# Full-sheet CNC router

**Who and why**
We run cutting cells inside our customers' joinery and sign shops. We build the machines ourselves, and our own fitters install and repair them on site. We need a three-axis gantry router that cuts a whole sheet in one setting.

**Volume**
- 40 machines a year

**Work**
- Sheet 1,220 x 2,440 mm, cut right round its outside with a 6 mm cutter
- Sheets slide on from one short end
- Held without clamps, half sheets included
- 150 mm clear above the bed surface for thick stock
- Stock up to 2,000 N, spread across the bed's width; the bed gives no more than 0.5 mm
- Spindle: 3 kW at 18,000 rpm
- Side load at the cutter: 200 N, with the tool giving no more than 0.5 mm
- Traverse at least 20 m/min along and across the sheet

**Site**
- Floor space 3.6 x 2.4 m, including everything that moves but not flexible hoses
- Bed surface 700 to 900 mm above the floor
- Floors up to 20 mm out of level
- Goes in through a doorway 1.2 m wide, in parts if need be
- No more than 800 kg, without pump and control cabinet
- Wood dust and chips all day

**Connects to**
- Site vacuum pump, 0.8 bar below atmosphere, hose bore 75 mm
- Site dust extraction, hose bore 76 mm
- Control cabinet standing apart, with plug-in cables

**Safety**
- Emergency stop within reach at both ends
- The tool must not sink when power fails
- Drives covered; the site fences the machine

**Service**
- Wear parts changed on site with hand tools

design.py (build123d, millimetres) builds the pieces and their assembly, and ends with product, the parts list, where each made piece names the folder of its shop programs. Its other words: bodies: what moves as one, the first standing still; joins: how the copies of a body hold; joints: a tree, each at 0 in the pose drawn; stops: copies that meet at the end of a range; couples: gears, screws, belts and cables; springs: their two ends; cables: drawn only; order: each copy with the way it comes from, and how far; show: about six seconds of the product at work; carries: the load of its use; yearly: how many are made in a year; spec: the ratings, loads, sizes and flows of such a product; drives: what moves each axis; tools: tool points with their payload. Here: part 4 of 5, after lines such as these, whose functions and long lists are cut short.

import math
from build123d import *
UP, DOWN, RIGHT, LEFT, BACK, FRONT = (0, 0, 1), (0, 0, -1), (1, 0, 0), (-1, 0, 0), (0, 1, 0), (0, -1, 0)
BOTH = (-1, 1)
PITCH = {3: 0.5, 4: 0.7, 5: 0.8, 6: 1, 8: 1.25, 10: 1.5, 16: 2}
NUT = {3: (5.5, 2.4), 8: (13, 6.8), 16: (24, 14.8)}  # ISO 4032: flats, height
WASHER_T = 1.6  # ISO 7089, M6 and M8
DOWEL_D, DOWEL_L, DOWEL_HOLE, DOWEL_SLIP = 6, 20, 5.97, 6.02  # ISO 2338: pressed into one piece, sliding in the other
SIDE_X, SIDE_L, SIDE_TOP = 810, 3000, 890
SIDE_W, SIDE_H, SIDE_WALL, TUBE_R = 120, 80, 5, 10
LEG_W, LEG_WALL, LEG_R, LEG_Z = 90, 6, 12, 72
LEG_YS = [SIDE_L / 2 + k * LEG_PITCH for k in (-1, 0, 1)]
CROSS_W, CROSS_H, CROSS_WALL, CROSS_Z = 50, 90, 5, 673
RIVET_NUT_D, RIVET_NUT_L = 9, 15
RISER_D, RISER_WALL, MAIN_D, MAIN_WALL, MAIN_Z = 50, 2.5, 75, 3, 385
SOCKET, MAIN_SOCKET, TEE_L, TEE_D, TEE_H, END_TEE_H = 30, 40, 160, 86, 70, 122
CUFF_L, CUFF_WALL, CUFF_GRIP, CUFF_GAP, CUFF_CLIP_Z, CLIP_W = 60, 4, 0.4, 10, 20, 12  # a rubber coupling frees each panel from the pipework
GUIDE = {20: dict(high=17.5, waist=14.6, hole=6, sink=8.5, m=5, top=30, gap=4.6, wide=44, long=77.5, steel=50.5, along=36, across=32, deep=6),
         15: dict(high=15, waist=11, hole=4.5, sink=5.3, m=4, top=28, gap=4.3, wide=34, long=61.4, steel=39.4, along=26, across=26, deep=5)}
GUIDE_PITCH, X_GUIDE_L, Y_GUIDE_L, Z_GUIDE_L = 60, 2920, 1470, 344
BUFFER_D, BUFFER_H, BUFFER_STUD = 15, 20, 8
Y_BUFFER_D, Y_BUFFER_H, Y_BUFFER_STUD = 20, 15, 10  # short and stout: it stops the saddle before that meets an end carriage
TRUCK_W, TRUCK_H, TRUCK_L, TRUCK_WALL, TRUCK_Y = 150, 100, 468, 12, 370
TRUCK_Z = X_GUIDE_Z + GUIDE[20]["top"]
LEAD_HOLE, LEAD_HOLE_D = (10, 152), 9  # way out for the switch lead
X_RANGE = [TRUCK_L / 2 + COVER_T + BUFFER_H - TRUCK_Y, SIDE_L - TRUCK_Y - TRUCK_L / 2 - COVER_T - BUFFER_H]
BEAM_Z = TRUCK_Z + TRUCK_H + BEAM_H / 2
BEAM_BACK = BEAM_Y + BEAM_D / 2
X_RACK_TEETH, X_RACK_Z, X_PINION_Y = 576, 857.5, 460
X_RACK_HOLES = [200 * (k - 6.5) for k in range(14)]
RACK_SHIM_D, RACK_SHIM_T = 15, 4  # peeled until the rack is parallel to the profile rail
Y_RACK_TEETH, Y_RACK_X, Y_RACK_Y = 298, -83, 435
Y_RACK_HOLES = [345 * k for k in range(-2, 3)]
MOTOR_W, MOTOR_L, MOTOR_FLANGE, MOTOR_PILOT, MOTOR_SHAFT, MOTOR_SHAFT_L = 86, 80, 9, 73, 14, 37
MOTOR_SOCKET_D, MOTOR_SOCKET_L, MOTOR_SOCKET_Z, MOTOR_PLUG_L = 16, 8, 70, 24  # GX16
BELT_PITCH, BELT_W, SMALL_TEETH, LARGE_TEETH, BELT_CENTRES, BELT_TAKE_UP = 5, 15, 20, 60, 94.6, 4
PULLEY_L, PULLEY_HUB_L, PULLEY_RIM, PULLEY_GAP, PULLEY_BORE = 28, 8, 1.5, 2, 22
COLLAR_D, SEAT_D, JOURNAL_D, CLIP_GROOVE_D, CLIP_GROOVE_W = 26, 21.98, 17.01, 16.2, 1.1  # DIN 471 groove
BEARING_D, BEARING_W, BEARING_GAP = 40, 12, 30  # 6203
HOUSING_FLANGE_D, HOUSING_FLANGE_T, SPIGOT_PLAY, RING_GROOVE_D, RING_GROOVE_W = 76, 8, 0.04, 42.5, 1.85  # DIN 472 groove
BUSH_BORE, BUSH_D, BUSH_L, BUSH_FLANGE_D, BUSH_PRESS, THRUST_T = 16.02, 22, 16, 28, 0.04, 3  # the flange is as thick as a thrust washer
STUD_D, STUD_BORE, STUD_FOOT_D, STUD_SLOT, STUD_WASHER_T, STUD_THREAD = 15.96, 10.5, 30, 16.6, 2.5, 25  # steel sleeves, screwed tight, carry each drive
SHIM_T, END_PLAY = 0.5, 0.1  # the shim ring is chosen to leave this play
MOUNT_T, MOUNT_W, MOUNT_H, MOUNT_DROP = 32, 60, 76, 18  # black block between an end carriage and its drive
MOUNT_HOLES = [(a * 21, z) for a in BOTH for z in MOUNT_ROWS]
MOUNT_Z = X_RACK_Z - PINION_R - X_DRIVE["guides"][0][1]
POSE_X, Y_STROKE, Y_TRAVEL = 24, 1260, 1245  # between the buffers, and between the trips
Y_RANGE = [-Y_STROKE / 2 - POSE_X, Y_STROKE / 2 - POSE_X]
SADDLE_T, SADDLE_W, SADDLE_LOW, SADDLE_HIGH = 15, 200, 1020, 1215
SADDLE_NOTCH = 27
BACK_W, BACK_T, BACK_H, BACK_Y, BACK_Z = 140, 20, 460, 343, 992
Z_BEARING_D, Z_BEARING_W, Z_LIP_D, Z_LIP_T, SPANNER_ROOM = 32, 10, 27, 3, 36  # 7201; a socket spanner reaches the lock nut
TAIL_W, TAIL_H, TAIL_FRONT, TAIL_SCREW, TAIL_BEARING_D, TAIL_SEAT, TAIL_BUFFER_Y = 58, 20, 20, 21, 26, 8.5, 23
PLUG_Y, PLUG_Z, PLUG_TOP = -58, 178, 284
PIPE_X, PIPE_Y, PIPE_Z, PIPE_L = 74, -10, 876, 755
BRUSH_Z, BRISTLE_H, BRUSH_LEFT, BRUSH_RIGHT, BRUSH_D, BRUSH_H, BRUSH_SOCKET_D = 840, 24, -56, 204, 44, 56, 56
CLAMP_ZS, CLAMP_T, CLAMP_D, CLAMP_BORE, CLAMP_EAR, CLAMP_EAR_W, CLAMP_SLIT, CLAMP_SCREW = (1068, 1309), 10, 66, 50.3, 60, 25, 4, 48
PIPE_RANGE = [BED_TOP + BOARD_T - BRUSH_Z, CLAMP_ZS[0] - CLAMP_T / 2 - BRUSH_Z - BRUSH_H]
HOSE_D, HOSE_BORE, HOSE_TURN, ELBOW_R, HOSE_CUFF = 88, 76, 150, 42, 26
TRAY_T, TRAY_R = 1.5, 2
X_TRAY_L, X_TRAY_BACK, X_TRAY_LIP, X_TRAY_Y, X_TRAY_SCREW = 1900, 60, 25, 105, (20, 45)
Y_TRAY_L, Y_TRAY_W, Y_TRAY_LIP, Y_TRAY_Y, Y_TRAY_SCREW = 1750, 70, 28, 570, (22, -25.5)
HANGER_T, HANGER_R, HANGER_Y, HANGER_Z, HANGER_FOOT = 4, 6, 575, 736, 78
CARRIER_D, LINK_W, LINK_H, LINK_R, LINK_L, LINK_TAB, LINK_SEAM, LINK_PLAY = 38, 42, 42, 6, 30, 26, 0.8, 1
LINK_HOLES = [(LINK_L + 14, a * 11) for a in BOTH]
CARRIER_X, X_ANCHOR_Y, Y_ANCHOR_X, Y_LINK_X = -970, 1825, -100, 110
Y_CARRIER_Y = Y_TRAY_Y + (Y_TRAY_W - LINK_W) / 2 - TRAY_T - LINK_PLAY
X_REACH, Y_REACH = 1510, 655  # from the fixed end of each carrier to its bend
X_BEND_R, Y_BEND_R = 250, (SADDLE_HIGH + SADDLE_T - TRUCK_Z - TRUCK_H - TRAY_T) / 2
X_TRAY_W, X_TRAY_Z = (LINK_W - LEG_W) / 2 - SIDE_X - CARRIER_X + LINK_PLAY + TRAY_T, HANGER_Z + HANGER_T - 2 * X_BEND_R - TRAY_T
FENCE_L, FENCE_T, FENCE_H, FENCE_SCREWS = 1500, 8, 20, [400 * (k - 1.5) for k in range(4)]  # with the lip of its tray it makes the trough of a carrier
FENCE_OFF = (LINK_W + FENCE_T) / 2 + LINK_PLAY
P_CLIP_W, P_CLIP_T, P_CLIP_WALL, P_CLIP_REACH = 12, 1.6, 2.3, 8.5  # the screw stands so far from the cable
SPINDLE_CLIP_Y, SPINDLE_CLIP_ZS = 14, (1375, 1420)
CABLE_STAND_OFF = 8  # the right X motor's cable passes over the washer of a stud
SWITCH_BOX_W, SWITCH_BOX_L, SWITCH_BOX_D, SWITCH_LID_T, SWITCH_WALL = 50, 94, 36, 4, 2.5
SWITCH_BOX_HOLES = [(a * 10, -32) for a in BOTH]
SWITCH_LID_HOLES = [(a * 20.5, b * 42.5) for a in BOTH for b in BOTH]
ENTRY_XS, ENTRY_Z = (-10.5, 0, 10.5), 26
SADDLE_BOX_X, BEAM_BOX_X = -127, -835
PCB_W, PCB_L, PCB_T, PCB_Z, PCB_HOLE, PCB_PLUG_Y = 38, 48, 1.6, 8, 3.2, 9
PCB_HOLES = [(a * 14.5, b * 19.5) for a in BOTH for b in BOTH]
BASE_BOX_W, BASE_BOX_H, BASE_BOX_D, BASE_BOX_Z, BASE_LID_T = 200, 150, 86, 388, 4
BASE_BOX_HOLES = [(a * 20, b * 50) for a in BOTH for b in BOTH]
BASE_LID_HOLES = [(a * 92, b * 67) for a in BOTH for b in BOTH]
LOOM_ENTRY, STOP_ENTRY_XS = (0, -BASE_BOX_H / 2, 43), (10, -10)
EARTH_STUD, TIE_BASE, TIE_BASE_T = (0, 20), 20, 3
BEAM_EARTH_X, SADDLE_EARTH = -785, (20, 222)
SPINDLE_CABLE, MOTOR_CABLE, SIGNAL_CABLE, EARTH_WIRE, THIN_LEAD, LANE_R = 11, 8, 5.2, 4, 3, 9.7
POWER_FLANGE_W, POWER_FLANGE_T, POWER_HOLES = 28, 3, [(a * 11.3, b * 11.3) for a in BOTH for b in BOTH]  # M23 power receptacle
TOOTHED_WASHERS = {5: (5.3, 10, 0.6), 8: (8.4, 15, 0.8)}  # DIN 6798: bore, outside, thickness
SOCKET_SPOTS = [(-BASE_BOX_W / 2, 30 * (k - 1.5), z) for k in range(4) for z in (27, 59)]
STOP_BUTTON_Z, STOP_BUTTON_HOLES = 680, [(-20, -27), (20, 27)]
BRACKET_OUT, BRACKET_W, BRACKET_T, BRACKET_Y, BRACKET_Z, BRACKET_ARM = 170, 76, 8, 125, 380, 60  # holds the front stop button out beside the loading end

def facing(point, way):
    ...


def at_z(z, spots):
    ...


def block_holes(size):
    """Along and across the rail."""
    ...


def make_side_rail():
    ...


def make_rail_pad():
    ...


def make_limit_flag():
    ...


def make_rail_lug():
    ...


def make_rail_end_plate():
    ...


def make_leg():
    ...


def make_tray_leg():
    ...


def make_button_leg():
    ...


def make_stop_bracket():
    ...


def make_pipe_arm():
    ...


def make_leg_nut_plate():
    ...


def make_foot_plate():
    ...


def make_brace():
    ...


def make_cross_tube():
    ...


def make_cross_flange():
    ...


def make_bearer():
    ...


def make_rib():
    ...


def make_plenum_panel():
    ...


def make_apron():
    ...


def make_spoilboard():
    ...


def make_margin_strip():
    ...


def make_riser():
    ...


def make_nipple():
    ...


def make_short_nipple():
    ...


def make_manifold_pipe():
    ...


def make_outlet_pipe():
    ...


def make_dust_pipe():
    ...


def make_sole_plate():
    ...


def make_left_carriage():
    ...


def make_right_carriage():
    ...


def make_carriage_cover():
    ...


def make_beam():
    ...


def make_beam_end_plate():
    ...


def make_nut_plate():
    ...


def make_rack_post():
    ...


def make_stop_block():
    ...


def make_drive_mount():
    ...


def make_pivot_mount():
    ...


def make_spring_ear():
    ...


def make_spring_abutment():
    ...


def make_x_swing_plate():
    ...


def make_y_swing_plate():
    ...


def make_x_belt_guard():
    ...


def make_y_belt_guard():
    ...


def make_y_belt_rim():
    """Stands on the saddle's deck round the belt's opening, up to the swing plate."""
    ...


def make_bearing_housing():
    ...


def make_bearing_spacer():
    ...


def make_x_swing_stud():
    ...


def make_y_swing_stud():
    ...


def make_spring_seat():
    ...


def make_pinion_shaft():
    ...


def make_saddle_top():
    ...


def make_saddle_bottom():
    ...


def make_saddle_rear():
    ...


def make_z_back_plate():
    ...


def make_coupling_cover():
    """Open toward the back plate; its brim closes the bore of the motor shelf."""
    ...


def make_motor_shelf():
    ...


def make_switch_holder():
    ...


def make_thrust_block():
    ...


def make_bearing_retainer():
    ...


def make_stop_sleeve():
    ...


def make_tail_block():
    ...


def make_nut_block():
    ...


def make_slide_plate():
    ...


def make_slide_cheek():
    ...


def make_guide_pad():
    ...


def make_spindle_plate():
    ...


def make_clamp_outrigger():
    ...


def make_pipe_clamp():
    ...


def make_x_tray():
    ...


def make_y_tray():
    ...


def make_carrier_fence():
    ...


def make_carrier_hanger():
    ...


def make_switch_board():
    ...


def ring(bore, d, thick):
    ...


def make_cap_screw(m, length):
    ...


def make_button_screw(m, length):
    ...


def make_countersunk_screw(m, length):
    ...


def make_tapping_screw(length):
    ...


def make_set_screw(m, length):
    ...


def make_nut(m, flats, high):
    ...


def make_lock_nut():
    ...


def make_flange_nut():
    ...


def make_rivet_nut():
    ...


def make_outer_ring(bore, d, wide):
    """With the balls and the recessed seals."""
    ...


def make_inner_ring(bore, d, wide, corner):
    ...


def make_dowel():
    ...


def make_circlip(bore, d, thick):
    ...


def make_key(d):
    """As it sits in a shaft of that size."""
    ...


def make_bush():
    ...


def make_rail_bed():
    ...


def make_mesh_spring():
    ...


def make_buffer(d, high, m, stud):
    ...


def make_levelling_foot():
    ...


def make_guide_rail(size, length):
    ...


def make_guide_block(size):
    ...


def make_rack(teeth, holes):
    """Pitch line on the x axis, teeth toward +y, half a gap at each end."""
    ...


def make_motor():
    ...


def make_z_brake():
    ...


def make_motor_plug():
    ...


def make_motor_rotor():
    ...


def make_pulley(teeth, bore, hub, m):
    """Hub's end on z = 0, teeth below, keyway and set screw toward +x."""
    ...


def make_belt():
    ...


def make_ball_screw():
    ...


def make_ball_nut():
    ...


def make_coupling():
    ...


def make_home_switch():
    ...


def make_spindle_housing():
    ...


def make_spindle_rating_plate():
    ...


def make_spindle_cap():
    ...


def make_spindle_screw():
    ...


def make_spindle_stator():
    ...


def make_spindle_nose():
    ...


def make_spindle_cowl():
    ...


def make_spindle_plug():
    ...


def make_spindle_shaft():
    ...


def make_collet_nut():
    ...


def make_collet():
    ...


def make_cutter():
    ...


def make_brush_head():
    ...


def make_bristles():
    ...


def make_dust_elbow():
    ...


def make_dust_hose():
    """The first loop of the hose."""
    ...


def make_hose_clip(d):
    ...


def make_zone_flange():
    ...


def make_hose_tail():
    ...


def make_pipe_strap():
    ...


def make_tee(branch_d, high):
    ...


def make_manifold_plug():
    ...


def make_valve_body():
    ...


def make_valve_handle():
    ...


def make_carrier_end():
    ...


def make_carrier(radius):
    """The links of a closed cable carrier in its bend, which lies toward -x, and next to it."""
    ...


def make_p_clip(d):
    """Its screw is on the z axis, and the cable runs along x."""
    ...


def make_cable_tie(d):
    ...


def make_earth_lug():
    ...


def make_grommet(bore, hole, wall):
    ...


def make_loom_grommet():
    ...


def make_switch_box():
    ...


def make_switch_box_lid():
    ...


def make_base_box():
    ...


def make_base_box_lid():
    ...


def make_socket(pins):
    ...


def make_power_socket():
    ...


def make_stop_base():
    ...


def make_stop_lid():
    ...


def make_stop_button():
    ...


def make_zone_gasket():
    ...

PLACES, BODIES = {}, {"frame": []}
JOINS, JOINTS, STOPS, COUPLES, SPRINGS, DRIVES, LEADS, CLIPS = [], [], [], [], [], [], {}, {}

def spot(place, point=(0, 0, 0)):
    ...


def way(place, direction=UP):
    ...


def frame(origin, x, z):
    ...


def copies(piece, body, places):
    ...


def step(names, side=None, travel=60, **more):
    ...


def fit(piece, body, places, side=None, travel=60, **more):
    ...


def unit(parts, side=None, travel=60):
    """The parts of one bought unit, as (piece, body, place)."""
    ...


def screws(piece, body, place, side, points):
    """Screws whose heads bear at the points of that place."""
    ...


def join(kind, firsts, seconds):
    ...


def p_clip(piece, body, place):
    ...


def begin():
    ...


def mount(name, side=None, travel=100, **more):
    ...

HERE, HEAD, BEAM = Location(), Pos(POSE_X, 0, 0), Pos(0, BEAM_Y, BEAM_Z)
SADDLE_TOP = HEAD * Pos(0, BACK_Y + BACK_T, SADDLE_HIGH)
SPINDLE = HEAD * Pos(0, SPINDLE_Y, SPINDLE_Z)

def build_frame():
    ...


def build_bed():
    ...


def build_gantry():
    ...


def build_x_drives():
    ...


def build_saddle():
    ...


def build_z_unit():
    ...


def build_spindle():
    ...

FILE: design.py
def build_dust_pipe():
    axis = HEAD * Pos(PIPE_X, PIPE_Y, 0)
    brush, elbow = axis * Pos(0, 0, BRUSH_Z + BRISTLE_H), axis * Pos(0, 0, PIPE_Z + PIPE_L + 3) * Rot(0, 0, HOSE_TURN)
    tube = fit("Dust pipe", "dust pipe", [axis * Pos(0, 0, PIPE_Z)], UP, 480)
    screws("Cap screw M5x25", "carriage", axis, FRONT, [(CLAMP_SCREW, -CLAMP_EAR_W / 2, z) for z in CLAMP_ZS])
    head = step(copies("Brush head", "dust pipe", [brush]) + copies("Bristles", "dust pipe", [brush]), path=[[0, 0, -22], [0, -200, 0]])
    bend = fit("Dust elbow", "dust pipe", [elbow], UP)
    join("glue", head[:1] + bend, tube)
    cuff = elbow * Pos(ELBOW_R, 0, ELBOW_R)
    begin()
    hose = fit("Dust hose", "dust pipe", [cuff])
    clip = fit("Hose clip", "dust pipe", [cuff * frame((6, 0, 0), UP, RIGHT)], way(cuff, LEFT))
    mount("hose", way(cuff, RIGHT), 40)
    join("clamp", clip + hose, hose + bend)
    JOINTS.append({"name": "dust pipe", "type": "turn-slide", "on": "carriage", "moves": "dust pipe", "at": spot(axis, (0, 0, CLAMP_ZS[0])), "axis": UP, "range": {"slide": PIPE_RANGE, "turn": [0, 90]},
                   "holds_by": ["Pipe clamp-1", tube[0]], "after": {"X gantry": 200}})  # the brush comes down on the board once it is over it
    STOPS.extend({"joint": "dust pipe.slide", "at": at, "between": two} for at, two in zip(PIPE_RANGE, ([head[1], "Spoilboard-1"], [head[0], "Pipe clamp-1"])))


# The ends of the two cable carriers: each carrier leaves toward -x of its end
X_FIXED = frame((CARRIER_X, X_ANCHOR_Y, X_TRAY_Z + TRAY_T), BACK, UP)
X_MOVING = frame((CARRIER_X, HANGER_Y - MOUNT_W / 2, HANGER_Z + HANGER_T), BACK, UP)
Y_FIXED = frame((Y_ANCHOR_X, Y_CARRIER_Y, TRUCK_Z + TRUCK_H + TRAY_T), LEFT, UP)
Y_MOVING = frame((POSE_X + Y_LINK_X, Y_CARRIER_Y, SADDLE_HIGH + SADDLE_T), LEFT, UP)
BASE_BOX = frame((-SIDE_X - LEG_W / 2, LEG_YS[1], BASE_BOX_Z), FRONT, LEFT)
SOCKETS = [BASE_BOX * facing(p, LEFT) * Pos(0, 0, -SWITCH_WALL) for p in SOCKET_SPOTS]
SOCKET_KINDS = [f"{kind} socket" for kind in ("Signal", "Signal", "Motor", "Motor", "Motor", "Z motor", "Signal")]  # the last spot takes the spindle's
LOOM_EXIT = BASE_BOX * frame(LOOM_ENTRY, UP, FRONT)
STOP_ENTRIES = [BASE_BOX * facing((x, BASE_BOX_H / 2, ENTRY_Z), BACK) for x in STOP_ENTRY_XS]
EARTHS = {"frame": BASE_BOX * Pos(*EARTH_STUD, SWITCH_WALL), "gantry": frame((BEAM_EARTH_X, BEAM_BACK, BEAM_Z), DOWN, BACK), "carriage": SADDLE_TOP * frame((*SADDLE_EARTH, SADDLE_T), LEFT, UP)}
MAIN_EARTH = facing((-SIDE_X, LEG_YS[1] + LEG_W / 2, BASE_BOX_Z), BACK)
SPINDLE_CLIPS = [HEAD * frame((BACK_W / 2, BACK_Y + SPINDLE_CLIP_Y, z), DOWN, RIGHT) for z in SPINDLE_CLIP_ZS]
STOP_BRACKET = frame((SIDE_X + LEG_W / 2 + BRACKET_OUT, BRACKET_Y, STOP_BUTTON_Z), RIGHT, FRONT)
LEAD_TIES = {**{f"Side rail-{k}": [frame((s * SIDE_X, LEG_YS[1] - s * y, SIDE_TOP - SIDE_H), (0, s, 0), DOWN) for y in range(1100, 0, -300)] for k, s in enumerate(BOTH, 1)},
             "Cross tube-2": [frame((x, LEG_YS[1] + CROSS_W / 2, CROSS_Z), LEFT, BACK) for x in range(600, -601, -300)],
             "Stop bracket-1": [STOP_BRACKET * frame((x, y, BRACKET_T / 2), run, UP) for x, y, run in ((0, -200, FRONT), (-70, -270, LEFT))],
             "Leg-1": [frame((SIDE_X, LEG_YS[0] + LEG_W / 2, z), UP, BACK) for z in (480, 720)]}
BEAM_BOX = frame((BEAM_BOX_X, BEAM_BACK, BEAM_Z), LEFT, BACK)
SADDLE_BOX = SADDLE_TOP * frame((SADDLE_BOX_X, SADDLE_NOTCH, SADDLE_T / 2 - SWITCH_BOX_HOLES[0][1]), RIGHT, FRONT)
STOP_BUTTONS = [STOP_BRACKET * Pos(0, 0, BRACKET_T / 2), frame((-SIDE_X, LEG_YS[2] + LEG_W / 2, STOP_BUTTON_Z), LEFT, BACK)]  # each faces its end of the machine


def carrier_end(body, place, floor=None):
    fit("Carrier end", body, [place], UP)
    screws("Button screw M4x16" if floor == HANGER_T else "Button screw M4x12", body, place, UP, at_z(3, LINK_HOLES))
    if floor:
        fit("Nyloc nut M4", body, [place * facing(p, DOWN) for p in at_z(-floor, LINK_HOLES)], DOWN, 20)


def carrier_bend(name, body, axis, direction, stroke, place, fence):
    """The upper run of a cable carrier draws its bend along the trough, at half the speed of the axis."""
    fit("Carrier fence", body, [fence], UP)
    screws("Button screw M4x10", body, fence, DOWN, [(x, 0, -TRAY_T) for x in FENCE_SCREWS])
    fit(name, name, [place], UP, 40)
    JOINTS.append({"name": name, "type": "slide", "on": body, "moves": name, "at": spot(place), "axis": direction, "range": [end / 2 for end in stroke], "lifts_off": True})
    COUPLES.append({"follows": name, "drive": axis, "ratio": 0.5, "cable": True})

def build_electrics():
    tray = frame((-SIDE_X - LEG_W / 2, X_TRAY_Y, X_TRAY_Z), BACK, UP)
    fit("X tray", "frame", [tray], LEFT)
    bolts = [(y - X_TRAY_Y + s * X_TRAY_SCREW[0], TRAY_T + WASHER_T, X_TRAY_SCREW[1]) for y in LEG_YS[:2] for s in BOTH]
    fit("Washer M6", "frame", [tray * facing(p, FRONT) for p in bolts], LEFT)
    screws("Cap screw M6x10", "frame", tray, BACK, bolts)
    carrier_end("frame", X_FIXED, TRAY_T)
    block = frame((-SIDE_X - TRUCK_W / 2, HANGER_Y, MOUNT_Z), FRONT, LEFT)
    fit("Drive mount", "gantry", [block], LEFT)
    fit("Carrier hanger", "gantry", [frame((-SIDE_X - TRUCK_W / 2 - MOUNT_T, HANGER_Y, HANGER_Z), BACK, UP)], LEFT)
    screws("Cap screw M6x45", "gantry", block, UP, at_z(MOUNT_T + HANGER_T, MOUNT_HOLES))
    carrier_end("gantry", X_MOVING, HANGER_T)
    fit("Y tray", "gantry", [Pos(0, Y_TRAY_Y - Y_TRAY_W / 2, TRUCK_Z + TRUCK_H)], BACK, 120)
    screws("Button screw M5x10", "gantry", HERE, UP, [(a * SIDE_X + b * Y_TRAY_SCREW[0], Y_TRAY_Y + Y_TRAY_SCREW[1], TRUCK_Z + TRUCK_H + TRAY_T) for a in BOTH for b in BOTH])
    carrier_end("gantry", Y_FIXED, TRAY_T)
    carrier_end("carriage", Y_MOVING)
    carrier_bend("X carrier", "frame", "X gantry", BACK, X_RANGE, X_FIXED * Pos(-X_REACH, 0), X_FIXED * Pos(X_TRAY_Y + FENCE_L / 2 - X_ANCHOR_Y, -FENCE_OFF))
    carrier_bend("Y carrier", "gantry", "Y carriage", RIGHT, Y_RANGE, Y_FIXED * Pos(-Y_REACH, 0), Y_FIXED * Pos(Y_ANCHOR_X - (Y_TRAY_L - FENCE_L) / 2, FENCE_OFF))
    for place in SPINDLE_CLIPS:
        p_clip("Spindle cable clip", "carriage", place)
    for body, box in (("gantry", BEAM_BOX), ("carriage", SADDLE_BOX)):
        out = way(box)
        fit("Switch box", body, [box], out)
        screws("Button screw M4x10", body, box, UP, at_z(SWITCH_WALL, SWITCH_BOX_HOLES))
        for x in ENTRY_XS:
            fit("Lead grommet" if x else "Grommet", body, [box * facing((x, SWITCH_BOX_L / 2, ENTRY_Z), BACK)], UP, 20)
        fit("Switch board", body, [box * Pos(0, 0, PCB_Z)], out)
        screws("Cap screw M3x6", body, box, UP, at_z(PCB_Z + PCB_T, PCB_HOLES))
        fit("Switch box lid", body, [box * Pos(0, 0, SWITCH_BOX_D)], out)
        screws("Cap screw M3x10", body, box, UP, at_z(SWITCH_BOX_D + SWITCH_LID_T, SWITCH_LID_HOLES))
    base_box = fit("Base box", "frame", [BASE_BOX], LEFT)
    fit("Button screw M5x10", "frame", [BASE_BOX * Pos(*p) for p in at_z(SWITCH_WALL, BASE_BOX_HOLES)], LEFT, 120)
    for body, place in EARTHS.items():
        for piece, z in (("Toothed washer M5", 0), ("Earth lug", TOOTHED_WASHERS[5][2]), ("Button screw M5x10", TOOTHED_WASHERS[5][2] + 0.8)):
            fit(piece, body, [place * Pos(0, 0, z)], way(place), 120)
    for piece, z in (("Toothed washer M8", 0), ("Washer M8", TOOTHED_WASHERS[8][2]), ("Cap screw M8x12", TOOTHED_WASHERS[8][2] + WASHER_T)):
        fit(piece, "frame", [MAIN_EARTH * Pos(0, 0, z)], path=[[0, 120, 0], [-300, 0, 0]])
    join("snap", fit("Loom grommet", "frame", [LOOM_EXIT], DOWN, 20), base_box)
    fit("Grommet", "frame", STOP_ENTRIES, UP, 20)
    for kind, place in zip(SOCKET_KINDS, SOCKETS):
        fit(kind, "frame", [place], path=[[0, -30, 0], [-100, 0, 0]])
    fit("Socket nut", "frame", [place * Pos(0, 0, SWITCH_WALL) for place in SOCKETS[:-1]], BACK)
    fit("Spindle socket", "frame", SOCKETS[-1:], BACK)
    screws("Cap screw M3x10", "frame", SOCKETS[-1], UP, at_z(SWITCH_WALL + POWER_FLANGE_T, POWER_HOLES))
    fit("Nut M3", "frame", [SOCKETS[-1] * facing(p, DOWN) for p in at_z(0, POWER_HOLES)], path=[[0, -30, 0], [-100, 0, 0]])
    fit("Base box lid", "frame", [BASE_BOX * Pos(0, 0, BASE_BOX_D)], LEFT)
    screws("Button screw M4x12", "frame", BASE_BOX, UP, at_z(BASE_BOX_D + BASE_LID_T, BASE_LID_HOLES))
    for name, place in zip(("front stop button", "rear stop button"), STOP_BUTTONS):
        fit("Stop base", "frame", [place], way(place))
        fit("Button screw M4x10", "frame", [place * Pos(*p, SWITCH_WALL) for p in STOP_BUTTON_HOLES], way(place))
        pair = unit([("Stop lid", "frame", place), ("Stop button", name, place)], way(place))
        JOINTS.append({"name": name, "type": "slide", "on": "frame", "moves": name, "at": spot(place, (0, 0, 60)), "axis": way(place, DOWN), "range": [0, 5], "holds_by": pair})


for build in (build_frame, build_bed, build_gantry, build_x_drives, build_saddle, build_z_unit, build_spindle, build_dust_pipe, build_electrics):
    build()


# ---- Cables. A way is a list of [body, point, heading].

def on(body, *points):
    return [[body, list(point), list(heading)] for point, heading in points]


def leaving(body, place):
    return on(body, (spot(place), way(place)))


def entering(body, place):
    return on(body, (spot(place), way(place, DOWN)))


def carrier(name, body, fixed, rider, moving, reach, radius):
    """A closed cable carrier: out along its trough, round its rolling bend and back."""
    bend = [fixed * Pos(-reach, 0, LINK_H / 2 + radius) * Rot(0, angle, 0) * Pos(0, 0, -radius) for angle in range(0, 181, 30)]
    mouth = Pos(LINK_L, 0, LINK_H / 2)
    return on(body, (spot(fixed * mouth), way(fixed, LEFT))) + on(name, *[(spot(p), way(p, LEFT)) for p in bend]) + on(rider, (spot(moving * mouth), way(moving, RIGHT)))


def lane(trunk, k):
    """The way of a cable that lies k sixths of a turn round the spindle's."""
    last, offset, points = Vector(DOWN), Vector(LANE_R, 0).rotate(Axis.Z, 60 * k), []
    for body, point, heading in trunk:
        new = Vector(heading).normalized()
        offset, last = offset - (last + new) * (offset.dot(new) / (1 + last.dot(new))), new
        points.append([body, [round(v, 1) for v in Vector(point) + offset], heading])
    return points


def from_socket(k):
    return entering("frame", SOCKETS[k] * Pos(0, 0, -12))


def to_board(body, box, k):
    return entering(body, box * facing((ENTRY_XS[k], SWITCH_BOX_L / 2 + 6, ENTRY_Z), BACK)) + entering(body, box * facing((ENTRY_XS[k], PCB_PLUG_Y + 16, ENTRY_Z), BACK)) \
        + entering(body, box * Pos(ENTRY_XS[k], PCB_PLUG_Y, PCB_Z + PCB_T + 1))


def from_stop_button(k, route):
    return leaving("frame", STOP_BUTTONS[k] * facing((0, -14, 14), FRONT)) + leaving("frame", STOP_BUTTONS[k] * facing((0, -55, 14), FRONT)) + route \
        + entering("frame", STOP_ENTRIES[k] * Pos(0, 0, 8)) + entering("frame", STOP_ENTRIES[k] * Pos(0, 0, -6)) + leaving("frame", SOCKETS[6] * Pos(0, 0, -12))


def tied(body, ties, d):
    return on(body, *[(spot(tie, (0, 0, TIE_BASE_T + d / 2 + 0.5)), way(tie, RIGHT)) for tie in ties])


def clipped(body, clips, d, heading):
    return on(body, *[(spot(clip, (0, P_CLIP_REACH + d / 2, P_CLIP_WALL + d / 2)), heading) for clip in clips])


def to_x_drive(name, stand_off=0):
    """Forward through the clip on the swing plate, and round into the plug."""
    body, plug = LEADS[f"{name} motor"]
    held = clipped(body, [CLIPS[name]], MOTOR_CABLE, FRONT)
    x, _, z = held[0][1]
    beside = Vector(x + stand_off, plug.position.Y, z)
    across = plug.position - beside
    return held + on(body, (beside, FRONT), (beside + (across + Vector(FRONT) * across.length) / 2, across.normalized())) + entering(body, plug)


def lug(body):
    return body, EARTHS[body] * facing((-18, 0, TOOTHED_WASHERS[5][2] + 2), LEFT)


def cable(d, through, finish="black rubber"):
    return {"d": d, "finish": finish, "through": through}


LOOM_X, LOOM_Z, LOOM_TURN_Y = spot(LOOM_EXIT)[0], X_TRAY_Z + TRAY_T + LINK_H / 2, X_ANCHOR_Y + 90
DECK_Z = TRUCK_Z + TRUCK_H
X_CARRIER = carrier("X carrier", "frame", X_FIXED, "gantry", X_MOVING, X_REACH, X_BEND_R)
Y_CARRIER = carrier("Y carrier", "gantry", Y_FIXED, "carriage", Y_MOVING, Y_REACH, Y_BEND_R)
TO_GANTRY = leaving("frame", LOOM_EXIT * Pos(0, 0, -4)) + leaving("frame", LOOM_EXIT * Pos(0, 0, 4)) + on(
    "frame", ((LOOM_X, LEG_YS[1] + 70, LOOM_Z), BACK), ((LOOM_X + 22, LOOM_TURN_Y, LOOM_Z), BACK), ((CARRIER_X + 47, LOOM_TURN_Y + 47, LOOM_Z), LEFT), ((CARRIER_X, LOOM_TURN_Y, LOOM_Z), FRONT)) + X_CARRIER
TO_BEAM = TO_GANTRY + on("gantry", ((CARRIER_X, 680, 850), UP), ((-950, 600, 1010), (1, -1, 2)), ((-Y_TRAY_L / 2, Y_CARRIER_Y, DECK_Z + 22), RIGHT))
TO_SADDLE = TO_BEAM + Y_CARRIER

CABLES = [
    cable(CARRIER_D, X_CARRIER, "black plastic"),
    cable(CARRIER_D, Y_CARRIER, "black plastic"),
    cable(SPINDLE_CABLE, from_socket(7) + TO_SADDLE + on("carriage", ((55, Y_CARRIER_Y, 1300), UP), ((82, 535, 1350), (1, -2, 0)), ((102, 420, 1325), FRONT))
          + clipped("carriage", SPINDLE_CLIPS, SPINDLE_CABLE, UP) + on("carriage", ((95, 360, 1545), (0, -1, 4)), ((128, 275, 1626), (1, -2, 0)), ((143, 230, 1590), (-1, -2, -4)))
          + on("slide", ((20, 168, 1400), (-1, -1, -6))) + entering("slide", SPINDLE * Pos(0, PLUG_Y, PLUG_TOP))),
    cable(MOTOR_CABLE, from_socket(2) + lane(TO_GANTRY, 0) + on("gantry", ((-1004, 650, 850), UP), ((-990, 570, 936), FRONT)) + to_x_drive("left X")),
    cable(MOTOR_CABLE, from_socket(3) + lane(TO_BEAM, 3) + on("gantry", ((-700, 547, DECK_Z + 9), RIGHT), ((860, 547, DECK_Z + 9), RIGHT), ((935, 547, DECK_Z + 14), RIGHT),
          ((990, 530, 990), (0, -1, -2)), ((970, 450, 936), (-1, -3, 0))) + to_x_drive("right X", CABLE_STAND_OFF)),
    cable(MOTOR_CABLE, from_socket(4) + lane(TO_SADDLE, 5) + on("carriage", ((-10, 570, 1285), (-2, 0, 1)), ((-85, 497, 1322), FRONT)) + entering(*LEADS["Y motor"])),
    cable(MOTOR_CABLE, from_socket(5) + lane(TO_SADDLE, 4) + on("carriage", ((30, 578, 1320), UP), ((POSE_X, 470, 1480), (0, -1, 1))) + entering(*LEADS["Z motor"])),
    cable(SIGNAL_CABLE, from_socket(0) + lane(TO_BEAM, 1) + on("gantry", ((-830, 560, 1110), UP), ((BEAM_BOX_X, 530, 1185), FRONT)) + to_board("gantry", BEAM_BOX, 1)),
    cable(SIGNAL_CABLE, from_socket(1) + lane(TO_SADDLE, 2) + on("carriage", ((0, 590, 1275), LEFT), ((-103, 490, 1325), FRONT), ((-103, 390, 1332), FRONT)) + to_board("carriage", SADDLE_BOX, 1)),
    cable(THIN_LEAD, leaving(*LEADS["left X switch"]) + on("gantry", ((-830, 260, 1000), BACK), ((-810, 480, 980), BACK), ((LEAD_HOLE[0] - SIDE_X, TRUCK_Y + LEAD_HOLE[1], DECK_Z - 16), UP),
          ((LEAD_HOLE[0] - SIDE_X, TRUCK_Y + LEAD_HOLE[1], 1158), UP), ((-823, 512, 1180), (-2, -1, 0))) + to_board("gantry", BEAM_BOX, 2)),
    cable(THIN_LEAD, leaving(*LEADS["right X switch"]) + on("gantry", ((830, 565, 975), LEFT), ((SIDE_X - LEAD_HOLE[0], TRUCK_Y + LEAD_HOLE[1], DECK_Z - 16), UP),
          ((SIDE_X - LEAD_HOLE[0], TRUCK_Y + LEAD_HOLE[1], DECK_Z + 16), UP), ((775, 540, DECK_Z + 38), LEFT), ((700, 540, DECK_Z + 5), LEFT), ((-740, 540, DECK_Z + 5), LEFT),
          ((-795, 541, 1100), UP), ((-810, 520, 1176), (-1, -1, 0))) + to_board("gantry", BEAM_BOX, 0)),
    cable(THIN_LEAD, leaving(*LEADS["Y switch"]) + on("carriage", ((-10, 566, 1125), (-1, 0, 1)), ((-60, 570, 1210), UP), ((-70, 570, 1275), UP), ((-114, 480, 1330), FRONT), ((-114, 390, 1332), FRONT))
          + to_board("carriage", SADDLE_BOX, 0)),
    cable(THIN_LEAD, leaving(*LEADS["Z switch"]) + on("carriage", ((-33, 315, 1525), BACK), ((-35, 378, 1480), DOWN), ((-58, 378, 1390), (-1, 0, -2))) + to_board("carriage", SADDLE_BOX, 2), "#c8622a plastic"),
    cable(SIGNAL_CABLE, from_stop_button(0, tied("frame", LEAD_TIES["Stop bracket-1"], SIGNAL_CABLE) + on("frame", ((885, 116, 378), (-1, 0, -1)), ((868, 160, 365), BACK), ((835, 205, 405), (-1, 0, 1)))
                                + tied("frame", LEAD_TIES["Leg-1"] + LEAD_TIES["Side rail-2"], SIGNAL_CABLE) + on("frame", ((758, 1440, 795), BACK), ((745, 1535, 735), DOWN), ((700, 1533, CROSS_Z), LEFT))
                                + tied("frame", LEAD_TIES["Cross tube-2"], SIGNAL_CABLE) + on("frame", ((-700, 1533, CROSS_Z), LEFT), ((-760, 1550, 660), LEFT), ((-858, 1550, 620), (-1, 0, -1))))),
    cable(SIGNAL_CABLE, from_stop_button(1, on("frame", ((-840, 2905, 590), LEFT), ((-865, 2860, 590), FRONT), ((-860, 2780, 620), (1, -4, 3))) + tied("frame", LEAD_TIES["Side rail-1"], SIGNAL_CABLE) + on("frame", ((-864, 1560, 620), (-1, -1, -4))))),
    cable(EARTH_WIRE, from_socket(7) + entering(*lug("frame")), "green plastic"),
    cable(EARTH_WIRE, leaving(*lug("frame")) + lane(TO_BEAM, 1.5) + on("gantry", ((-812, 570, 1095), UP), ((BEAM_EARTH_X - 2, 505, 1152), FRONT)) + entering(*lug("gantry")), "green plastic"),
    cable(EARTH_WIRE, leaving(*lug("gantry")) + on("gantry", ((BEAM_EARTH_X + 3, 505, 1152), BACK), ((-778, 560, 1100), DOWN), ((-720, 566, DECK_Z + 30), RIGHT))
          + lane(TO_SADDLE, 1.5)[len(TO_BEAM):] + entering(*lug("carriage")), "green plastic"),
]


def placed(piece, shape):
    return [place * shape for place in PLACES[piece]]


if __name__ == "__main__":
    assembly = Compound(children=[
        *placed("Side rail", make_side_rail()),  # Side rail
        *placed("Rail pad", make_rail_pad()),  # Rail pad
        *placed("Rail lug", make_rail_lug()),  # Rail lug
        *placed("Tray leg", make_tray_leg()),  # Tray leg
        *placed("Leg nut plate", make_leg_nut_plate()),  # Leg nut plate
        *placed("Button leg", make_button_leg()),  # Button leg
        *placed("Brace", make_brace()),  # Brace
        *placed("Foot plate", make_foot_plate()),  # Foot plate
        *placed("Levelling foot", make_levelling_foot()),  # Levelling foot
        *placed("Cross tube", make_cross_tube()),  # Cross tube
        *placed("Cross flange", make_cross_flange()),  # Cross flange
        *placed("Leg", make_leg()),  # Leg
        *placed("Cross rib", make_rib()),  # Cross rib
        *placed("Pipe arm", make_pipe_arm()),  # Pipe arm
        *placed("Stop bracket", make_stop_bracket()),  # Stop bracket
        *placed("Rail bed", make_rail_bed()),  # Rail bed
        *placed("Lead tie", make_cable_tie(SIGNAL_CABLE)),  # Lead tie
        *placed("Bearer", make_bearer()),  # Bearer
        *placed("Bearer rib", make_rib()),  # Bearer rib
        *placed("Rivet nut", make_rivet_nut()),  # Rivet nut
        *placed("Plenum panel", make_plenum_panel()),  # Plenum panel
        *placed("Apron", make_apron()),  # Apron
        *placed("Washer M6", ring(6.4, 12, WASHER_T)),  # Washer M6
        *placed("Zone flange", make_zone_flange()),  # Zone flange
        *placed("Rubber coupling", ring(RISER_D - CUFF_GRIP, RISER_D + 2 * CUFF_WALL, CUFF_L)),  # Rubber coupling
        *placed("Coupling clip", make_hose_clip(RISER_D + 2 * CUFF_WALL)),  # Coupling clip
        *placed("Riser", make_riser()),  # Riser
        *placed("Valve body", make_valve_body()),  # Valve body
        *placed("Valve handle", make_valve_handle()),  # Valve handle
        *placed("End tee", make_tee(82, END_TEE_H)),  # End tee
        *placed("Manifold plug", make_manifold_plug()),  # Manifold plug
        *placed("Manifold pipe", make_manifold_pipe()),  # Manifold pipe
        *placed("Short nipple", make_short_nipple()),  # Short nipple
        *placed("Tee", make_tee(58, TEE_H)),  # Tee
        *placed("Nipple", make_nipple()),  # Nipple
        *placed("Outlet pipe", make_outlet_pipe()),  # Outlet pipe
        *placed("Hose tail", make_hose_tail()),  # Hose tail
        *placed("Pipe strap", make_pipe_strap()),  # Pipe strap
        *placed("Zone gasket", make_zone_gasket()),  # Zone gasket
        *placed("Margin strip", make_margin_strip()),  # Margin strip
        *placed("Spoilboard", make_spoilboard()),  # Spoilboard
        *placed("Nylon screw M6x25", make_countersunk_screw(6, 25)),  # Nylon screw M6x25
        *placed("X guide rail", make_guide_rail(20, X_GUIDE_L)),  # X guide rail
        *placed("Guide block 20", make_guide_block(20)),  # Guide block 20
        *placed("X rack", make_rack(X_RACK_TEETH, X_RACK_HOLES)),  # X rack
        *placed("Rack shim", ring(5.3, RACK_SHIM_D, RACK_SHIM_T)),  # Rack shim
        *placed("Limit flag", make_limit_flag()),  # Limit flag
        *placed("Sole plate", make_sole_plate()),  # Sole plate
        *placed("Home switch", make_home_switch()),  # Home switch
        *placed("Switch nut", make_nut(8, 13, 4)),  # Switch nut
        *placed("Beam", make_beam()),  # Beam
        *placed("Dowel", make_dowel()),  # Dowel
        *placed("Left carriage", make_left_carriage()),  # Left carriage
        *placed("Lead sleeve", make_grommet(THIN_LEAD, LEAD_HOLE_D, TRUCK_WALL)),  # Lead sleeve
        *placed("Nut plate", make_nut_plate()),  # Nut plate
        *placed("Y guide rail", make_guide_rail(20, Y_GUIDE_L)),  # Y guide rail
        *placed("Right carriage", make_right_carriage()),  # Right carriage
        *placed("Rack post", make_rack_post()),  # Rack post
        *placed("Y rack", make_rack(Y_RACK_TEETH, Y_RACK_HOLES)),  # Y rack
        *placed("Stop block", make_stop_block()),  # Stop block
        *placed("Beam end plate", make_beam_end_plate()),  # Beam end plate
        *placed("Carriage cover", make_carriage_cover()),  # Carriage cover
        *placed("Buffer", make_buffer(BUFFER_D, BUFFER_H, 4, BUFFER_STUD)),  # Buffer
        *placed("Y buffer", make_buffer(Y_BUFFER_D, Y_BUFFER_H, 6, Y_BUFFER_STUD)),  # Y buffer
        *placed("Rail end plate", make_rail_end_plate()),  # Rail end plate
        *placed("Drive mount", make_drive_mount()),  # Drive mount
        *placed("Pivot mount", make_pivot_mount()),  # Pivot mount
        *placed("X swing stud", make_x_swing_stud()),  # X swing stud
        *placed("Spring ear", make_spring_ear()),  # Spring ear
        *placed("Thrust washer", ring(17, STUD_FOOT_D, THRUST_T)),  # Thrust washer
        *placed("Shim ring", ring(16.1, 22, SHIM_T)),  # Shim ring
        *placed("Stud washer", ring(STUD_BORE, STUD_FOOT_D, STUD_WASHER_T)),  # Stud washer
        *placed("X swing plate", make_x_swing_plate()),  # X swing plate
        *placed("Bush", make_bush()),  # Bush
        *placed("Bearing housing", make_bearing_housing()),  # Bearing housing
        *placed("Bearing 6203 outer", make_outer_ring(24.5, BEARING_D, BEARING_W)),  # Bearing 6203 outer
        *placed("Bearing 6203 inner", make_inner_ring(17, 24.4, BEARING_W, 0.6)),  # Bearing 6203 inner
        *placed("Bearing spacer", make_bearing_spacer()),  # Bearing spacer
        *placed("Bore circlip", make_circlip(36, RING_GROOVE_D, 1.75)),  # Bore circlip
        *placed("Motor", make_motor()),  # Motor
        *placed("Motor rotor", make_motor_rotor()),  # Motor rotor
        *placed("Key", make_key(MOTOR_SHAFT)),  # Key
        *placed("Pulley key", make_key(PULLEY_BORE)),  # Pulley key
        *placed("Motor plug", make_motor_plug()),  # Motor plug
        *placed("Motor cable clip", make_p_clip(MOTOR_CABLE)),  # Motor cable clip
        *placed("Flange nut", make_flange_nut()),  # Flange nut
        *placed("Pinion shaft", make_pinion_shaft()),  # Pinion shaft
        *placed("Large pulley", make_pulley(LARGE_TEETH, PULLEY_BORE, 50, 5)),  # Large pulley
        *placed("Shaft circlip", make_circlip(CLIP_GROOVE_D, 21, 1)),  # Shaft circlip
        *placed("Small pulley", make_pulley(SMALL_TEETH, MOTOR_SHAFT, 30, 4)),  # Small pulley
        *placed("Belt", make_belt()),  # Belt
        *placed("X belt guard", make_x_belt_guard()),  # X belt guard
        *placed("Tapping screw 3.5x25", make_tapping_screw(25)),  # Tapping screw 3.5x25
        *placed("Mesh spring", make_mesh_spring()),  # Mesh spring
        *placed("Spring seat", make_spring_seat()),  # Spring seat
        *placed("Saddle rear", make_saddle_rear()),  # Saddle rear
        *placed("Saddle top", make_saddle_top()),  # Saddle top
        *placed("Y belt guard", make_y_belt_guard()),  # Y belt guard
        *placed("Y belt rim", make_y_belt_rim()),  # Y belt rim
        *placed("Saddle bottom", make_saddle_bottom()),  # Saddle bottom
        *placed("Spring abutment", make_spring_abutment()),  # Spring abutment
        *placed("Y swing stud", make_y_swing_stud()),  # Y swing stud
        *placed("Y swing plate", make_y_swing_plate()),  # Y swing plate
        *placed("Z back plate", make_z_back_plate()),  # Z back plate
        *placed("Clamp outrigger", make_clamp_outrigger()),  # Clamp outrigger
        *placed("Pipe clamp", make_pipe_clamp()),  # Pipe clamp
        *placed("Z guide rail", make_guide_rail(15, Z_GUIDE_L)),  # Z guide rail
        *placed("Guide block 15", make_guide_block(15)),  # Guide block 15
        *placed("Ball screw", make_ball_screw()),  # Ball screw
        *placed("Ball nut", make_ball_nut()),  # Ball nut
        *placed("Nut block", make_nut_block()),  # Nut block
        *placed("Stop sleeve", make_stop_sleeve()),  # Stop sleeve
        *placed("Thrust block", make_thrust_block()),  # Thrust block
        *placed("Bearing 7201 outer", make_outer_ring(18.5, Z_BEARING_D, Z_BEARING_W)),  # Bearing 7201 outer
        *placed("Bearing 7201 inner", ring(12, 18.4, Z_BEARING_W)),  # Bearing 7201 inner
        *placed("Bearing retainer", make_bearing_retainer()),  # Bearing retainer
        *placed("Lock nut", make_lock_nut()),  # Lock nut
        *placed("Bearing 6000 outer", make_outer_ring(15.2, TAIL_BEARING_D, 8)),  # Bearing 6000 outer
        *placed("Bearing 6000 inner", ring(10, 15.1, 8)),  # Bearing 6000 inner
        *placed("Tail circlip", make_circlip(9.6, 13.5, 1)),  # Tail circlip
        *placed("Tail block", make_tail_block()),  # Tail block
        *placed("Washer M8", ring(8.4, 16, WASHER_T)),  # Washer M8
        *placed("Coupling", make_coupling()),  # Coupling
        *placed("Coupling cover", make_coupling_cover()),  # Coupling cover
        *placed("Motor shelf", make_motor_shelf()),  # Motor shelf
        *placed("Switch holder", make_switch_holder()),  # Switch holder
        *placed("Z motor", make_motor()),  # Z motor
        *placed("Z motor rotor", make_motor_rotor()),  # Z motor rotor
        *placed("Z brake", make_z_brake()),  # Z brake
        *placed("Z motor plug", make_motor_plug()),  # Z motor plug
        *placed("Guide pad", make_guide_pad()),  # Guide pad
        *placed("Slide cheek", make_slide_cheek()),  # Slide cheek
        *placed("Slide plate", make_slide_plate()),  # Slide plate
        *placed("Spindle housing", make_spindle_housing()),  # Spindle housing
        *placed("Spindle stator", make_spindle_stator()),  # Spindle stator
        *placed("Spindle nose", make_spindle_nose()),  # Spindle nose
        *placed("Spindle plug", make_spindle_plug()),  # Spindle plug
        *placed("Spindle rating plate", make_spindle_rating_plate()),  # Spindle rating plate
        *placed("Spindle cap", make_spindle_cap()),  # Spindle cap
        *placed("Spindle screw", make_spindle_screw()),  # Spindle screw
        *placed("Spindle cowl", make_spindle_cowl()),  # Spindle cowl
        *placed("Spindle nose bearings", ring(25.1, 47, 24)),  # Spindle nose bearings
        *placed("Spindle tail bearings", ring(15.1, 32, 18)),  # Spindle tail bearings
        *placed("Spindle shaft", make_spindle_shaft()),  # Spindle shaft
        *placed("Collet", make_collet()),  # Collet
        *placed("Collet nut", make_collet_nut()),  # Collet nut
        *placed("Spindle plate", make_spindle_plate()),  # Spindle plate
        *placed("Cutter", make_cutter()),  # Cutter
        *placed("Dust pipe", make_dust_pipe()),  # Dust pipe
        *placed("Brush head", make_brush_head()),  # Brush head
        *placed("Bristles", make_bristles()),  # Bristles
        *placed("Dust elbow", make_dust_elbow()),  # Dust elbow
        *placed("Dust hose", make_dust_hose()),  # Dust hose
        *placed("Hose clip", make_hose_clip(HOSE_BORE + 4)),  # Hose clip
        *placed("X tray", make_x_tray()),  # X tray
        *placed("Carrier end", make_carrier_end()),  # Carrier end
        *placed("Nyloc nut M4", make_nut(4, 7, 5)),  # Nyloc nut M4
        *placed("Carrier hanger", make_carrier_hanger()),  # Carrier hanger
        *placed("Y tray", make_y_tray()),  # Y tray
        *placed("Carrier fence", make_carrier_fence()),  # Carrier fence
        *placed("X carrier", make_carrier(X_BEND_R)),  # X carrier
        *placed("Y carrier", make_carrier(Y_BEND_R)),  # Y carrier
        *placed("Spindle cable clip", make_p_clip(SPINDLE_CABLE)),  # Spindle cable clip
        *placed("Switch box", make_switch_box()),  # Switch box
        *placed("Lead grommet", make_grommet(THIN_LEAD, 7, SWITCH_WALL)),  # Lead grommet
        *placed("Grommet", make_grommet(SIGNAL_CABLE, 7, SWITCH_WALL)),  # Grommet
        *placed("Switch board", make_switch_board()),  # Switch board
        *placed("Switch box lid", make_switch_box_lid()),  # Switch box lid
        *placed("Base box", make_base_box()),  # Base box
        *placed("Earth lug", make_earth_lug()),  # Earth lug
        *placed("Toothed washer M5", ring(*TOOTHED_WASHERS[5])),  # Toothed washer M5
        *placed("Toothed washer M8", ring(*TOOTHED_WASHERS[8])),  # Toothed washer M8
        *placed("Loom grommet", make_loom_grommet()),  # Loom grommet
        *placed("Signal socket", make_socket(8)),  # Signal socket
        *placed("Motor socket", make_socket(5)),  # Motor socket
        *placed("Z motor socket", make_socket(7)),  # Z motor socket
        *placed("Spindle socket", make_power_socket()),  # Spindle socket
        *placed("Socket nut", make_nut(20, 23, 2)),  # Socket nut
        *placed("Base box lid", make_base_box_lid()),  # Base box lid
        *placed("Stop base", make_stop_base()),  # Stop base
        *placed("Stop lid", make_stop_lid()),  # Stop lid
        *placed("Stop button", make_stop_button()),  # Stop button
        *placed("Button screw M4x6", make_button_screw(4, 6)),  # Button screw M4x6
        *placed("Button screw M4x10", make_button_screw(4, 10)),  # Button screw M4x10
        *placed("Button screw M4x12", make_button_screw(4, 12)),  # Button screw M4x12
        *placed("Button screw M4x16", make_button_screw(4, 16)),  # Button screw M4x16
        *placed("Button screw M5x10", make_button_screw(5, 10)),  # Button screw M5x10
        *placed("Button screw M6x18", make_button_screw(6, 18)),  # Button screw M6x18
        *placed("Button screw M6x30", make_button_screw(6, 30)),  # Button screw M6x30
        *placed("Button screw M8x25", make_button_screw(8, 25)),  # Button screw M8x25
        *placed("Cap screw M3x6", make_cap_screw(3, 6)),  # Cap screw M3x6
        *placed("Cap screw M3x10", make_cap_screw(3, 10)),  # Cap screw M3x10
        *placed("Cap screw M3x25", make_cap_screw(3, 25)),  # Cap screw M3x25
        *placed("Cap screw M4x20", make_cap_screw(4, 20)),  # Cap screw M4x20
        *placed("Cap screw M4x35", make_cap_screw(4, 35)),  # Cap screw M4x35
        *placed("Cap screw M5x10", make_cap_screw(5, 10)),  # Cap screw M5x10
        *placed("Cap screw M5x16", make_cap_screw(5, 16)),  # Cap screw M5x16
        *placed("Cap screw M5x20", make_cap_screw(5, 20)),  # Cap screw M5x20
        *placed("Cap screw M5x25", make_cap_screw(5, 25)),  # Cap screw M5x25
        *placed("Cap screw M5x35", make_cap_screw(5, 35)),  # Cap screw M5x35
        *placed("Cap screw M5x45", make_cap_screw(5, 45)),  # Cap screw M5x45
        *placed("Cap screw M6x10", make_cap_screw(6, 10)),  # Cap screw M6x10
        *placed("Cap screw M6x16", make_cap_screw(6, 16)),  # Cap screw M6x16
        *placed("Cap screw M6x20", make_cap_screw(6, 20)),  # Cap screw M6x20
        *placed("Cap screw M6x25", make_cap_screw(6, 25)),  # Cap screw M6x25
        *placed("Cap screw M6x30", make_cap_screw(6, 30)),  # Cap screw M6x30
        *placed("Cap screw M6x35", make_cap_screw(6, 35)),  # Cap screw M6x35
        *placed("Cap screw M6x45", make_cap_screw(6, 45)),  # Cap screw M6x45
        *placed("Cap screw M6x50", make_cap_screw(6, 50)),  # Cap screw M6x50
        *placed("Cap screw M6x60", make_cap_screw(6, 60)),  # Cap screw M6x60
        *placed("Cap screw M6x65", make_cap_screw(6, 65)),  # Cap screw M6x65
        *placed("Cap screw M8x12", make_cap_screw(8, 12)),  # Cap screw M8x12
        *placed("Cap screw M8x35", make_cap_screw(8, 35)),  # Cap screw M8x35
        *placed("Cap screw M8x100", make_cap_screw(8, 100)),  # Cap screw M8x100
        *placed("Cap screw M10x30", make_cap_screw(10, 30)),  # Cap screw M10x30
        *placed("Cap screw M10x35", make_cap_screw(10, 35)),  # Cap screw M10x35
        *placed("Cap screw M10x50", make_cap_screw(10, 50)),  # Cap screw M10x50
        *placed("Countersunk screw M5x12", make_countersunk_screw(5, 12)),  # Countersunk screw M5x12
        *placed("Countersunk screw M5x20", make_countersunk_screw(5, 20)),  # Countersunk screw M5x20

        *placed("Set screw M4x5", make_set_screw(4, 5)),  # Set screw M4x5
        *placed("Set screw M5x10", make_set_screw(5, 10)),  # Set screw M5x10
        *placed("Nut M3", make_nut(3, *NUT[3])),  # Nut M3
        *placed("Nut M8", make_nut(8, *NUT[8])),  # Nut M8
        *placed("Nut M16", make_nut(16, *NUT[16])),  # Nut M16
    ])


# ---- The product

STEEL, ALUMINIUM, ORANGE, BLACK = "mild steel S235", "aluminium 6061-T6", "#d9481f paint", "#26272a paint"


def made(material, finish, *names):
    return {n: {"folder": n.lower().replace(" ", "_"), "material": material, "finish": finish} for n in names}


def bought(name, material, finish, grams, **more):
    return {"bought": name, "material": material, "finish": finish, "grams": grams, **more}


def thread(male, m, start, side, length, pitch=None):
    return {"male": male, "d": m, "pitch": pitch or PITCH[m], "from": list(start), "to": list(Vector(start) + Vector(side) * length)}


def guide_block(size, grams):
    g = GUIDE[size]
    return bought(f"profile rail and carriage {size}, standard", "bearing steel", "ground steel", grams, threads=[thread(False, g["m"], p, DOWN, g["deep"]) for p in at_z(g["top"], block_holes(size))])


STEPPER = "NEMA stepper motor 34, 86 x 80, keyed shaft 14, 4.5 N m, 48 V, 5.5 A, GX16 socket"
BRAKED_STEPPER = "NEMA stepper motor 34, 86 x 80, keyed shaft 14, 3 N m, 48 V, 4.2 A, with power-off brake 24 V 0.5 N m, GX16 socket"
ROUTER = "air-cooled router spindle motor 220 V 3 kW, 18000 rpm, ER20, with thermal switch"
BALL_SCREW = "ball screw and nut 16 x 5, thread 300 long, ends machined"
VALVE = "PVC ball valve 50 mm, solvent sockets"
BRUSH = "vacuum floor brush 260 wide, socket 50"
STOP_STATION = "emergency stop station 68 x 68, 40 mm head, 2 NC, with gland"
STANDARDS = {"Cap screw": "ISO4762", "Button screw": "ISO7380", "Countersunk screw": "ISO10642", "Set screw": "ISO4026", "Tapping screw": "TAPPING", "Nut": "ISO4032", "Nyloc nut": "ISO10511", "Washer": "ISO7089"}

PIECES = {
    **made(STEEL, ORANGE, "Side rail", "Rail lug", "Leg", "Tray leg", "Button leg", "Foot plate", "Brace", "Cross tube", "Cross flange", "Pipe arm", "Stop bracket"),
    **made(STEEL, "steel", "Rail pad", "Leg nut plate"),
    **made("structural steel S355", "#6d7278 paint", "Clamp outrigger"),
    **made("free-cutting steel 11SMnPb30", "blackened steel", "X swing stud", "Y swing stud"),
    **made("acetal (POM)", "black plastic", "Switch holder"),
    **made("PA12", "black plastic", "X belt guard", "Y belt guard", "Y belt rim", "Coupling cover"),
    **made(STEEL, BLACK, "Bearer", "Bearer rib"),
    "Cross rib": {"folder": "bearer_rib", "material": STEEL, "finish": ORANGE},
    **made(STEEL, "blackened steel", "Bearing retainer"),
    **made(STEEL, "zinc steel", "Nut plate", "Spring ear", "Spring seat", "Limit flag"),
    **made("steel DC01", BLACK, "X tray", "Y tray"),
    **made("PVC", "#4c545d plastic", "Plenum panel", "Apron"),
    **made("PVC", "#aab1b7 plastic", "Riser", "Nipple", "Short nipple"),
    **made("PVC", "#666c73 plastic", "Manifold pipe", "Outlet pipe"),
    **made("PVC", "white plastic", "Dust pipe"),
    **made("MDF", "MDF", "Spoilboard", "Margin strip"),
    **made(ALUMINIUM, "aluminium", "Rail end plate", "Sole plate", "Left carriage", "Right carriage", "Carriage cover", "Beam", "Beam end plate", "Rack post", "Stop block",
           "X swing plate", "Y swing plate", "Bearing housing", "Bearing spacer", "Spring abutment", "Saddle top", "Saddle bottom", "Saddle rear",
           "Z back plate", "Motor shelf", "Tail block", "Nut block", "Stop sleeve", "Slide plate", "Slide cheek", "Guide pad", "Spindle plate", "Carrier fence"),
    **made(ALUMINIUM, "black anodised", "Drive mount", "Pivot mount", "Thrust block"),
    **made(ALUMINIUM, "grey anodised", "Pipe clamp"),
    **made("aluminium 5052-H32", "aluminium", "Carrier hanger"),
    **made("alloy steel 42CrMo4", "blackened steel", "Pinion shaft"),
    **made("spring steel", "steel", "Mesh spring"),
    **made("FR4", "green", "Switch board"),
    **{name: {"bought": f"{STANDARDS[kind]} {size}", "finish": "zinc steel"} for name in PLACES for kind, _, size in [name.rpartition(" ")] if kind in STANDARDS and size[-1].isdigit()},
    **{f"Bearing {size} {part}": {"bought": f"BEARING {size}"} for size in (6203, 6000) for part in ("inner", "outer")},
    **{f"Bearing 7201 {part}": bought("angular contact ball bearing 7201, 12 x 32 x 10, sealed", "bearing steel", "steel", grams) for part, grams in (("inner", 10), ("outer", 26))},
    **{f"Toothed washer M{m}": bought(f"serrated lock washer M{m}, DIN 6798 A", "spring steel", "zinc steel", grams) for m, grams in ((5, 0.25), (8, 0.7))},
    **{f"{kind} socket": bought(f"GX20 panel connector, {words}", "zinc alloy", "nickel", 19, threads=[thread(True, 20, (0, 0, 0), UP, 13, 1)])
       for kind, words in (("Motor", "5 pins, 250 V, 7 A"), ("Z motor", "7 pins, 250 V, 5 A"), ("Signal", "8 pins, 250 V, 5 A"))},
    "Spindle socket": bought("M23 flanged panel power connector, 3 poles, leading earth and signal pins, 630 V, 30 A", "zinc alloy", "nickel", 62),
    "Socket nut": bought("panel nut M20 x 1", "brass", "nickel", 2.4, threads=[thread(False, 20, (0, 0, 0), UP, 2, 1)]),
    "Dowel": {"bought": f"ISO2338 {DOWEL_D}x{DOWEL_L}"},
    "Switch nut": {"bought": "ISO4035 M8x1"},
    "Lock nut": bought("self-locking bearing nut GUK, M12 x 1", "steel", "zinc steel", 12, threads=[thread(False, 12, (0, 0, 0), UP, 7.6, 1)]),
    "Flange nut": bought("locking flange nut M6 with serrations, DIN 6923", "steel", "zinc steel", 3.8, threads=[thread(False, 6, (0, 0, 0), UP, 6)]),
    "Rivet nut": bought("knurled rivet nut M6, flush head, steel", "steel", "zinc steel", 3.2, threads=[thread(False, 6, (0, 0, -RIVET_NUT_L), UP, 8)]),
    "Nylon screw M6x25": bought("nylon countersunk screw M6 x 25", "PA6", "#d9cfb4 plastic", 1, threads=[thread(True, 6, (0, 0, -25), UP, 21)]),
    "Key": bought("feather key 5 x 5 x 20 with round ends, DIN 6885", "steel C45", "steel", 3.7),
    "Pulley key": bought("feather key 6 x 6 x 20 with round ends, DIN 6885", "steel C45", "steel", 5.3),
    "Shaft circlip": bought("shaft circlip DIN 471 17 x 1", "spring steel", "blackened steel", 0.8, flexible=True),
    "Tail circlip": bought("shaft circlip DIN 471 10 x 1", "spring steel", "blackened steel", 0.4, flexible=True),
    "Bore circlip": bought("bore circlip DIN 472 40 x 1.75", "spring steel", "blackened steel", 4.7, flexible=True),
    "Bush": bought("flanged sintered bush 16 x 22 x 16, flange 28 x 3", "sintered bronze", "bronze", 24),
    "Thrust washer": bought("PTFE washer M16, 17 x 30 x 3", "PTFE", "white plastic", 3.1),
    "Shim ring": bought("shim ring DIN 988 16 x 22 x 0.5", "steel", "steel", 0.7),
    "Stud washer": bought("large or penny washer ISO7093 M10, 30 x 2.5, zinc steel", "steel", "zinc steel", 12),
    "Rack shim": bought("laminated peel shim washer 5.3 x 15 x 4", "stainless steel 304", "stainless steel", 4.8),
    "Rail bed": bought("self-levelling epoxy resin for machine ways, poured 4 deep", "epoxy resin", "#5a5048 plastic", 560),
    "Buffer": bought("polyurethane stop buffer 15 x 20, 90 Shore A, stud M4 x 8", "TPU", "black rubber", 8, threads=[thread(True, 4, (0, 0, 0), DOWN, BUFFER_STUD)]),
    "Y buffer": bought("polyurethane stop buffer 20 x 15, 90 Shore A, stud M6 x 10", "TPU", "black rubber", 12, threads=[thread(True, 6, (0, 0, 0), DOWN, Y_BUFFER_STUD)]),
    "Levelling foot": bought("levelling foot M16 x 80, base 80, 800 kg", "zinc steel", "zinc steel", 219, threads=[thread(True, 16, (0, 0, 0), UP, 80)]),
    "X guide rail": bought("profile rail and carriage 20, standard", "bearing steel", "ground steel", 6450),
    "Y guide rail": bought("profile rail and carriage 20, standard", "bearing steel", "ground steel", 3250),
    "Z guide rail": bought("profile rail and carriage 15, standard", "bearing steel", "ground steel", 480),
    "Guide block 20": guide_block(20, 300),
    "Guide block 15": guide_block(15, 180),
    "X rack": bought("gear rack module 1.5, 15 x 20, 2714 long, hardened, drilled", "steel C45", "blackened steel", 5800),
    "Y rack": bought("gear rack module 1.5, 15 x 20, 1404 long, hardened, drilled", "steel C45", "steel", 3000),
    **{name: bought(kind, "laminated steel", "black paint", 1550, threads=[thread(True, MOTOR_SOCKET_D, (0, -MOTOR_W / 2, MOTOR_SOCKET_Z), FRONT, MOTOR_SOCKET_L, 1)])
       for name, kind in (("Motor", STEPPER), ("Z motor", BRAKED_STEPPER))},
    **{name: bought(f"GX16 keyed cable plug, {words}", "zinc alloy", "nickel", 18, threads=[thread(False, MOTOR_SOCKET_D, (0, 0, 0), DOWN, 6, 1)])
       for name, words in (("Motor plug", "4 pins, 7 A"), ("Z motor plug", "6 pins, 5 A"))},
    "Z motor rotor": bought(BRAKED_STEPPER, "steel", "ground steel", 750),
    "Z brake": bought(BRAKED_STEPPER, "steel", "zinc steel", 280),
    "Motor rotor": bought(STEPPER, "steel", "ground steel", 750),
    "Large pulley": bought("toothed pulley HTD 5M, 60 teeth, short hub, bored 22 with keyway", "aluminium 6061", "aluminium", 382, threads=[thread(False, 5, (13.8, 0, -PULLEY_HUB_L / 2), RIGHT, 11.2)]),
    "Small pulley": bought("toothed pulley HTD 5M, 20 teeth, short hub, bored 14 with keyway", "aluminium 6061", "aluminium", 38, threads=[thread(False, 4, (9.3, 0, -PULLEY_HUB_L / 2), RIGHT, 5.7)]),
    "Belt": bought("timing belt round-tooth 5 mm, 15 wide, endless, 400 long, 80 teeth", "rubber", "black rubber", 20, flexible=True),
    "Ball screw": bought(BALL_SCREW, "bearing steel", "bright steel", 490, threads=[thread(True, 12, (0, 0, 18), UP, 16, 1)]),
    "Ball nut": bought(BALL_SCREW, "bearing steel", "grey steel", 220),
    "Coupling": bought("jaw coupling 32 x 48 with clamp hubs, bores 10 and 14 with keyway, 7.5 N m", "aluminium", "black anodised", 75),
